**Sterile pipette tip, 1250 µL, unfiltered**

**Who needs it and why**
- Laboratories with 1000 µL class pipettors need a fresh tip for each sample, to prevent carry-over.
- It is thrown away after one use, so it must be cheap. We plan 20 million a year.

**Must fit**
- Pipettor nose: 6.8 mm across at its end, widening 0.07 mm per mm, seated 9 mm deep. The standard socket line is 7.4 mm at the tip's top face, narrowing at the same rate for 13 mm.
- Noses vary by 0.05 mm in diameter. All must seal and seat within 1 mm of the nominal depth.
- Ejector sleeve: 1 mm above a seated tip, with 4 mm of travel.
- Racks of 96: 7.9 mm holes at 9 mm pitch, 70 mm free below the deck and 30 mm above it. Tips are mounted straight from the rack, without damage.

**In use**
- Holds 1250 µL with at least 4 mm of air below the nose.
- A full tip hangs for 30 s without dripping, and empties cleanly.
- Draws a full fill of water in 2 s with at most 5 kPa of suction.
- The user can check 100 and 500 µL by eye, within 5%.
- Enters a 5.5 mm bore at least 20 mm deep.
- Mounts with at most 40 N, then ejects with at most 35 N.
- Stays tight with 1 N sideways at its point.
- Loose tips that drop into one another don't jam.

**Limits**
- At most 0.8 g.
- Sterile on delivery. Also survives steam at 121 °C, off the pipettor.
- Bears water, ethanol and bleach.

**Our shop**
- A laboratory-plastics maker with a toolroom, clean-room moulding, extrusion, blow moulding, thermoforming, printing, welding and assembly. Suppliers cover resins, elastomers, filters, packaging and sterilising.

## Design

## What the brief fixes

Heights are measured from the orifice, depths from the rim. The nose, the rack hole and the volume leave little freedom:

- The nose is 6.8 mm at its end, and the standard socket is 7.4 − 9 × 0.07 = 6.77 mm there. The tip must stretch by 0.03 mm.
- The bore can't widen below the socket, or it would trap liquid and lock on its core. The socket ends at 6.49 mm, which caps the bore below it.
- Mounting can put 40 N through the tip into the rack deck.
- With 1 N sideways at the point, the seal sees about 78 N·mm.

## Finding room for 1250 µL

| Layout | Result |
|---|---|
| One straight cone from the point to the top of the barrel | At the same length and walls it holds only about 1150 µL up to the nose. Liquid reaches the pipettor. |
| Short, blunt point under a full-width barrel | Holds the volume, but won't go 20 mm into a 5.5 mm bore |
| **Slim end cone, then a slowly widening barrel** | Holds the volume and reaches into narrow vessels |

The end cone grows from 1.4 to 5.0 mm outside over 18.5 mm. The barrel then reaches 6.9 mm at 60.1 mm. Its wall is mostly 0.4 to 0.5 mm, falling to 0.3 mm at the orifice. A fill of 1250 µL stands 69 mm high. Adding 6 mm of air and 9 mm of nose gives the length: 84 mm.

The orifice is 0.8 mm. A 2 s fill passes 625 mm³/s through 0.50 mm², or 1.24 m/s, which needs 0.8 kPa. The 69 mm column adds 0.7 kPa. A 0.5 mm orifice would need 5.1 kPa for speed alone, over the limit.

## Gripping a nose that varies

| Seal and grip | Verdict |
|---|---|
| Separate soft seal | A second material and an assembly step on 20 million cheap parts |
| Plain taper | Simple, but the press is spread over the whole surface |
| Three rings alone | They hold over only 2 mm, so 1 N at the point asks for a couple of about 40 N |
| **Three rings and a guide land** | Held over 6 mm, the couple falls to about 13 N |

The rings lie 3, 4 and 5 mm deep. Each is 0.6 mm wide and stands 0.04 mm proud of a relieved wall. The land starts 7 mm deep and grips the nose's end. Ring crests and land lie on the standard taper. A lead-in, 7.7 mm at the mouth, centres the nose.

The collar works as a hoop spring. Its wall averages 0.45 mm in the flutes and 0.79 mm at the ribs that stand it in the rack, which take up 44% of the way round. Together they stretch like an even wall of 1 / (0.56 / 0.45 + 0.44 / 0.79) = 0.56 mm. With 8 mm of stretched length and a radius of 3.75 mm:

- Squeeze: π × 1200 MPa × 0.56 × 8 × 0.03 / 3.75 = 135 N.
- Mounting: 135 × (0.25 + 0.035) = 38.5 N, with friction taken as 0.25.
- Ejecting: 135 × (0.25 − 0.035) = 29 N.

I leave out a depth stop. A nose 0.05 mm off size simply seats 0.05 / 0.07 = 0.7 mm higher or lower, with the same press for the same push. A stop would keep an undersized nose from tightening.

## Standing in the rack without a stiff collar

The tip needs a ledge wider than the 7.9 mm hole, but the socket wall must stay springy. A solid collar out to the rim's diameter would have a wall of about 0.8 mm. It would need 38.5 × 0.8 / 0.56 = 55 N to mount, and would add about 0.1 g. A foot flange under a slimmer collar would lock in a cavity drawn off over the point.

Eight ribs solve this. Their feet are 8.3 mm across and 1.0 mm wide, with 0.2 mm of ledge each. Four such ribs would double the bearing stress. Feet 0.7 mm wide would have only 1.14 mm² in all and take 35 MPa under a 40 N push, where polypropylene yields at about 30 MPa.

Wide ribs stiffen the collar, so between them it is only 8.0 mm across under the rim. At 8.1 mm it would stretch like a wall of 0.59 mm and take 41 N to mount.

The barrel alone would have 0.5 mm of side play in the hole, enough for feet to slip off. A 45° shoulder therefore rises to 7.7 mm just under the feet and cuts the play to 0.1 mm. The rim is 8.7 mm, so neighbours at 9 mm pitch still clear by 0.1 mm when both shift toward each other.

A collar only as long as the 13 mm socket would let 71 mm hang below the deck, where there is 70. I make it 23.5 mm, which leaves 9.5 mm under the point and 6.5 mm under the lid.

## Marks that leave the mould

Printing adds an operation, and raised beads would lock in an unsplit cavity. Two outward steps of 0.05 mm, at 18.5 and 41.5 mm, draw out freely. The bore below the first holds π × 18.5 / 3 × (0.4² + 0.4 × 2.05 + 2.05²) = 100 µL. Below the second it holds 502 µL.

## One clear plastic, one shot

Polystyrene softens below 121 °C. Polycarbonate, at about 2300 MPa, would push mounting to some 74 N. Medical polypropylene is clear enough in this wall, bears the liquids and steam, and stretches at an acceptable force. I choose an easy-flowing grade that bears radiation.

| Piece or region | Material | Process | What it asks of the shape |
|---|---|---|---|
| Tip | PP medical, clear | Injection moulding, many cavities | Thin walls; melt runs about 200 times the barrel wall |
| Outside | same shot | Unsplit inserts, drawn off over the point | Everything narrows from the rim down; ribs have 0.5° of draft, flutes 0.4° |
| Bore | same shot | One long core | Taper throughout, apart from the rings |
| Rings | same shot | Grooves in the core, tip stripped off warm | The crest stretches about 0.06 mm, or 0.8% |
| Rim | same shot | Formed by the stripper ring | Widest at its underside, where the mould parts |
| Point | same shot | Separate vented insert | Seats the core; lets air out where the melt arrives last |

Two opposite gates load the slender core evenly. They sit on flats 8.5 mm across the rim, so their scars stay 0.25 mm inside half the pitch. A flute lies under each gate.

At 32 cavities and 10 s a shot, 20 million tips take about 1,740 machine hours a year.

## From mould to sterile rack

No component is bought for the tip, only resin, racks, wrap and sterilising. Tips are moulded, stripped, inspected for flash, run-out and socket size, and set point down in racks. The racks are lidded, wrapped and irradiated.

## Check against the brief

| Target | Verdict |
|---|---|
| 1250 µL, 4 mm of air | Met: 6 mm, and 5 mm with the smallest nose in the largest socket |
| All noses seal and seat within 1 mm | Seating not shown: (0.05 + 0.02) / 0.07 = 1.0 mm with the socket at its limit, 0.7 mm with a nominal one. That leaves nothing for a firmer or lighter push, so the cavities need a closer limit than 0.02 mm. Whether moulded sockets can keep to one, and sealing, to be tested |
| Ejector 1 mm above the tip, 4 mm of travel | Missed at the limits: a nose 0.05 mm small leaves a gap of 0.3 mm, and a socket also 0.02 mm large leaves none. The travel is enough, even with 2 mm of gap at the other extreme. Closer sockets would restore some gap; more needs a top face set lower on the socket line, which the buyer hasn't been asked about |
| Mount 40 N, eject 35 N | Ejecting met by calculation at a friction of 0.25: 29 N, or 30 N after a 40 N push. Mounting not shown: 38.5 N is only 4% under the limit, and that friction is assumed. Above a friction of 0.26, full seating takes more than 40 N, and the flutes must be thinned; to be tested |
| Rack fit and room | Met: 60.5 mm below the deck, 23.5 mm above |
| No damage in the rack | Not shown: centred, 40 N on 1.63 mm² of feet is 25 MPa, and polypropylene yields at about 30 MPa. Shifted by the 0.1 mm of play, one foot keeps half its ledge, and an equal share of 5 N puts about 48 MPa on it. The play must shrink or the feet widen, unless the load is shown to spread; to be tested |
| 1 N sideways | To be tested |
| No drip for 30 s, clean emptying | To be tested; the wetted bore has no ledge |
| Fill in 2 s at 5 kPa | Met by calculation: about 1.5 kPa plus entry losses |
| 100 and 500 µL within 5% | Met at nominal size; moulding spread, and how well the steps show, to be tested |
| 5.5 mm bore, 20 mm deep | Met: 27 mm |
| Nested tips don't jam | To be tested; the closest gap below the shoulder is 0.06 mm on the diameter |
| 0.8 g | Met: 0.7 g |
| Sterility, 121 °C steam, liquids | Grade chosen for them; to be tested |
| Cheap | Not costed |

The weak spots follow from these choices:

- **Grip follows the push.** Ejecting takes three quarters of the mounting force, so a 50 N push needs 38 N to eject.
- **The feet are small.** They are the price of a springy collar inside a 9 mm pitch, and may bruise under a heavy hand: a 50 N push puts 31 MPa on them even when centred.
- **Socket size matters.** A large socket on a small nose can use up the 1 mm gap to the ejector. With a socket 0.05 mm off, a nose at its own limit would seat 1.4 mm off, so I hold the socket to 0.02 mm in every cavity, and seating needs a closer limit yet. At 0.02 mm, the smallest nose can still bring the rim right up to the sleeve: (0.05 + 0.02) / 0.07 = 1.0 mm. Pipettors in use can't be altered, so the smallest nose must be shown to seal in the largest such socket with the sleeve in place.
- **The collar is tall.** A rack with less room under its lid won't close.

The model that follows doesn't keep the rim clear of the sleeve on the smallest nose. Please hold the tip back until moulded tips mount with at most 40 N and bear that push in the rack unharmed, moulded sockets keep to a closer limit than 0.02 mm, and the smallest nose seals in the largest of them under its sleeve.

design.py (build123d, millimetres) builds the pieces and their assembly, and ends with product, the parts list, where each made piece names the folder of its shop programs. Its other words: bodies: what moves as one, the first standing still; order: each copy with the way it comes from, and how far; yearly: how many are made in a year; spec: the ratings, loads, sizes and flows of such a product.

FILE: design.py
"""Pipette tip, 1250 uL, universal fit: one clear polypropylene moulding. Its axis is z, with the orifice at 0."""
from math import atan, cos, degrees, pi, radians, tan

from build123d import *


LENGTH = 84
DRAFT = 0.5

# Collar: the rim takes the ejector, the feet of the ribs stand on a rack's deck (tip hole 1000: 7.9, at pitch 9)
RIM_D, RIM_HEIGHT = 8.7, 1
GATE_FLATS = 8.5  # across two flats on the rim, which keep the scars of the gates clear of the next tip
COLLAR_LENGTH = 23.5
COLLAR_TOP_D, COLLAR_FOOT_D = 8.0, 7.7
RIBS, RIB_WIDTH = 8, 1.0  # at the foot, which bears the push of mounting; draft widens them toward the rim
PILOT_HEIGHT = 0.4  # the shoulder slopes under the feet and centres the tip in the rack's hole, to 0.1
ROOT_R = 0.12
SHOULDER_Z = LENGTH - COLLAR_LENGTH
BAND_Z = LENGTH - RIM_HEIGHT
BARREL_Z = SHOULDER_Z - PILOT_HEIGHT
RIB_LENGTH = BAND_Z - SHOULDER_Z
RIB_FOOT_D = RIM_D - 2 * RIB_LENGTH * tan(radians(DRAFT))
RIB_TOP_WIDTH = RIB_WIDTH + 2 * RIB_LENGTH * tan(radians(DRAFT))

# Barrel and end cone; the graduations are steps, which draw out of an unsplit cavity
BARREL_TOP_D = 6.9  # it clears the socket of another tip, so that nested tips rest on their ribs and fall apart
MARK_500_Z, MARK_500_D = 41.5, 6.1
MARK_100_Z, MARK_100_D = 18.5, 5.0
MARK_STEP = 0.05
END_D = 1.4
WALL, KNEE_WALL = 0.4, 0.45  # the bore holds 100 and 500 uL at the graduations, and 1250 at 6 under the nose
ORIFICE_D = 0.8

# Socket to tip 1000, within 0.02 in diameter from every cavity: the crests of the sealing rings and the guide land under them lie on the standard's taper
SOCKET_D, SOCKET_TAPER, SOCKET_DEPTH = 7.4, 0.07, 13  # no stop, so that noses 0.05 over or under seat 0.7 higher or lower
MOUTH_D, LEAD_IN_DEPTH = 7.7, 1
RINGS, RING_DEPTH, RING_PITCH = 3, 3, 1
RING_HEIGHT, RING_WIDTH = 0.04, 0.6
LAND_DEPTH, LAND_RAMP = 7, 0.5  # from here down the wall grips the nose's end, so that the tip can't rock on its rings

ON_TOP = (Align.CENTER, Align.CENTER, Align.MIN)


def socket_point(depth, relief=0):
    """Radius and height of the standard's taper so far below the rim, or of the wall that is relieved behind it."""
    return (SOCKET_D - SOCKET_TAPER * depth) / 2 + relief, LENGTH - depth


def make_outside():
    """The outside of the tip, solid: end cone, barrel, collar, rim and ribs."""
    with BuildPart() as rib:
        with BuildSketch(Plane.YZ):
            with Locations((0, SHOULDER_Z)):
                Trapezoid(RIB_TOP_WIDTH, RIB_LENGTH, 90 + DRAFT, align=(Align.CENTER, Align.MIN))
        extrude(amount=RIM_D)

    with BuildPart() as outside:
        # Ribs, trimmed to a drafted cone; a flute lies under each gate
        with PolarLocations(0, RIBS, start_angle=180 / RIBS):
            add(rib.part)
        with Locations((0, 0, SHOULDER_Z)):
            Cone(RIB_FOOT_D / 2, RIM_D / 2, RIB_LENGTH, align=ON_TOP, mode=Mode.INTERSECT)
        # The rim is widest at its underside, where the mould parts
        with BuildSketch(Plane.XY.offset(BAND_Z)):
            Circle(RIM_D / 2)
            Rectangle(GATE_FLATS, 2 * RIM_D, mode=Mode.INTERSECT)
        extrude(amount=RIM_HEIGHT, taper=DRAFT)
        # End cone, barrel, shoulder and collar
        with BuildSketch(Plane.XZ.rotated((0, 0, 180 / RIBS))):
            Polygon(
                (0, 0), (END_D / 2, 0),
                (MARK_100_D / 2, MARK_100_Z), (MARK_100_D / 2 + MARK_STEP, MARK_100_Z),
                (MARK_500_D / 2, MARK_500_Z), (MARK_500_D / 2 + MARK_STEP, MARK_500_Z),
                (BARREL_TOP_D / 2, BARREL_Z), (COLLAR_FOOT_D / 2, SHOULDER_Z), (COLLAR_TOP_D / 2, BAND_Z), (0, BAND_Z), align=None)
        revolve(axis=Axis.Z)
        # Round the roots of the ribs and of the rim
        collar = outside.faces().filter_by(GeomType.CONE).filter_by_position(Axis.Z, SHOULDER_Z, BAND_Z)
        flutes = collar.sort_by_distance((0, 0, BAND_Z))[:RIBS]
        fillet([edge for face in flutes for edge in face.edges().sort_by(Axis.Z)[1:]], ROOT_R)
    return outside.part


def make_bore():
    """The room inside the tip, from the orifice to the mouth."""
    with BuildPart() as bore:
        with BuildSketch(Plane.XZ):
            Polygon(
                (0, 0), (ORIFICE_D / 2, 0),
                (MARK_100_D / 2 - KNEE_WALL, MARK_100_Z), (MARK_500_D / 2 - WALL, MARK_500_Z), (BARREL_TOP_D / 2 - WALL, BARREL_Z),
                socket_point(SOCKET_DEPTH), socket_point(LAND_DEPTH),
                socket_point(LAND_DEPTH - LAND_RAMP, RING_HEIGHT), socket_point(LEAD_IN_DEPTH, RING_HEIGHT),
                (MOUTH_D / 2, LENGTH), (0, LENGTH), align=None)
            # Sealing rings: low and round, so that they strip off the core
            for ring in range(RINGS):
                depth = RING_DEPTH + ring * RING_PITCH
                ends = [socket_point(depth + side * RING_WIDTH / 2, RING_HEIGHT) for side in (-1, 1)]
                with BuildLine():
                    ThreePointArc(ends[0], socket_point(depth), ends[1])
                    Line(*ends)
                make_face(mode=Mode.SUBTRACT)
        revolve(axis=Axis.Z)
    return bore.part


def make_tip():
    with BuildPart() as tip:
        add(make_outside())
        add(make_bore(), mode=Mode.SUBTRACT)
    return tip.part


FOOT_R = RIB_FOOT_D / 2 * cos(pi / RIBS - RIB_WIDTH / RIB_FOOT_D)
MARK_R = MARK_100_D / 2 + MARK_STEP
TILT = degrees(atan((FOOT_R - MARK_R) / (SHOULDER_Z - MARK_100_Z)))
LYING = Rot(0, TILT - 90, 0) * Pos(MARK_R, 0, -MARK_100_Z)

if __name__ == "__main__":
    tip = make_tip()
    assembly = Compound(children=[
        LYING * tip,  # Tip-1
    ])

# Handling: the pipettor's nose (tip cone 1000) stretches the collar as a hoop, from above the first ring to below its own end
NOSE_D, SEAT_DEPTH = 6.8, 9
EJECTOR_GAP, EJECTOR_STROKE = 1, 4  # the sleeve runs free over the gap, and moves the tip for the rest of its stroke
EJECT_TRAVEL = EJECTOR_STROKE - EJECTOR_GAP
HOOP_R, HOOP_WALL, HOOP_LENGTH = 3.75, 0.56, 8  # the even wall that stretches like flutes and ribs together
MODULUS, FRICTION, WEIGHT = 1200, 0.25, 0.007  # MPa; dry PP on the nose; N
PRESS = NOSE_D - 2 * socket_point(SEAT_DEPTH)[0]
STRETCH_TRAVEL = PRESS / SOCKET_TAPER
SQUEEZE = pi * MODULUS * HOOP_WALL * HOOP_LENGTH * PRESS / HOOP_R
ON_FORCE, EJECT_FORCE = SQUEEZE * (FRICTION + SOCKET_TAPER / 2), SQUEEZE * (FRICTION - SOCKET_TAPER / 2)  # 38.5 and 29 N


def place(r, z):
    return list((LYING * Pos(r, 0, z)).position)


ON_COLLAR, ON_RIM = place(0, LENGTH - COLLAR_LENGTH / 2), place((RIM_D + MOUTH_D) / 4, LENGTH)

product = {
    "name": "Pipette tip 1250 uL",
    "yearly": 20_000_000,
    # A grade that bears radiation, irradiated after racking and wrapping; rack, wrap and sterilising are left out
    "pieces": {"Tip": {"folder": "tip", "material": "PP medical", "finish": "clear"}},
    "bodies": {"tip": ["Tip-1"]},
    "order": [{"put": ["Tip-1"]}],
    "spec": {
        "size": [LENGTH, RIM_D, None],
        "grams": 0.7,
        "mates": [["Tip-1", "tip 1000"]],
        "wetted": ["Tip-1"],
        "meets": ["water", "ethanol", "bleach", "autoclave"],
        "range_c": [-20, 121],  # pipettes to 90; 121 is the autoclave, unloaded
        "flows": [{"of": "water", "bar": 0.05, "in": place(0, 0.5), "out": place(0, BAND_Z), "bore": 0.75}],
        "acts": [
            {"act": "tip on", "mate": "tip cone 1000", "from": 0, "to": SEAT_DEPTH, "grip": "Tip-1", "at": ON_COLLAR,
             "hold": "the rack, under the feet of the ribs", "by": ["hoop stretch and friction of the sealing rings and guide land on the nose"],
             "curve": [[0, 0], [SEAT_DEPTH - STRETCH_TRAVEL, 0], [SEAT_DEPTH, ON_FORCE]], "source": "worked"},
            {"act": "lift", "mate": "tip hole 1000", "from": 0, "to": SHOULDER_Z, "grip": "Tip-1", "at": ON_COLLAR,
             "hold": "the rack", "by": ["weight"],
             "curve": [[0, WEIGHT], [SHOULDER_Z, WEIGHT]], "source": "worked"},
            {"act": "tip eject", "mate": "tip cone 1000", "from": 0, "to": EJECT_TRAVEL, "grip": "Tip-1", "at": ON_RIM,
             "hold": "the pipettor", "by": ["friction of the sealing rings and guide land on the nose"],
             "curve": [[0, EJECT_FORCE], [STRETCH_TRAVEL, 0], [EJECT_TRAVEL, 0]], "source": "worked"},
        ],
    },
}
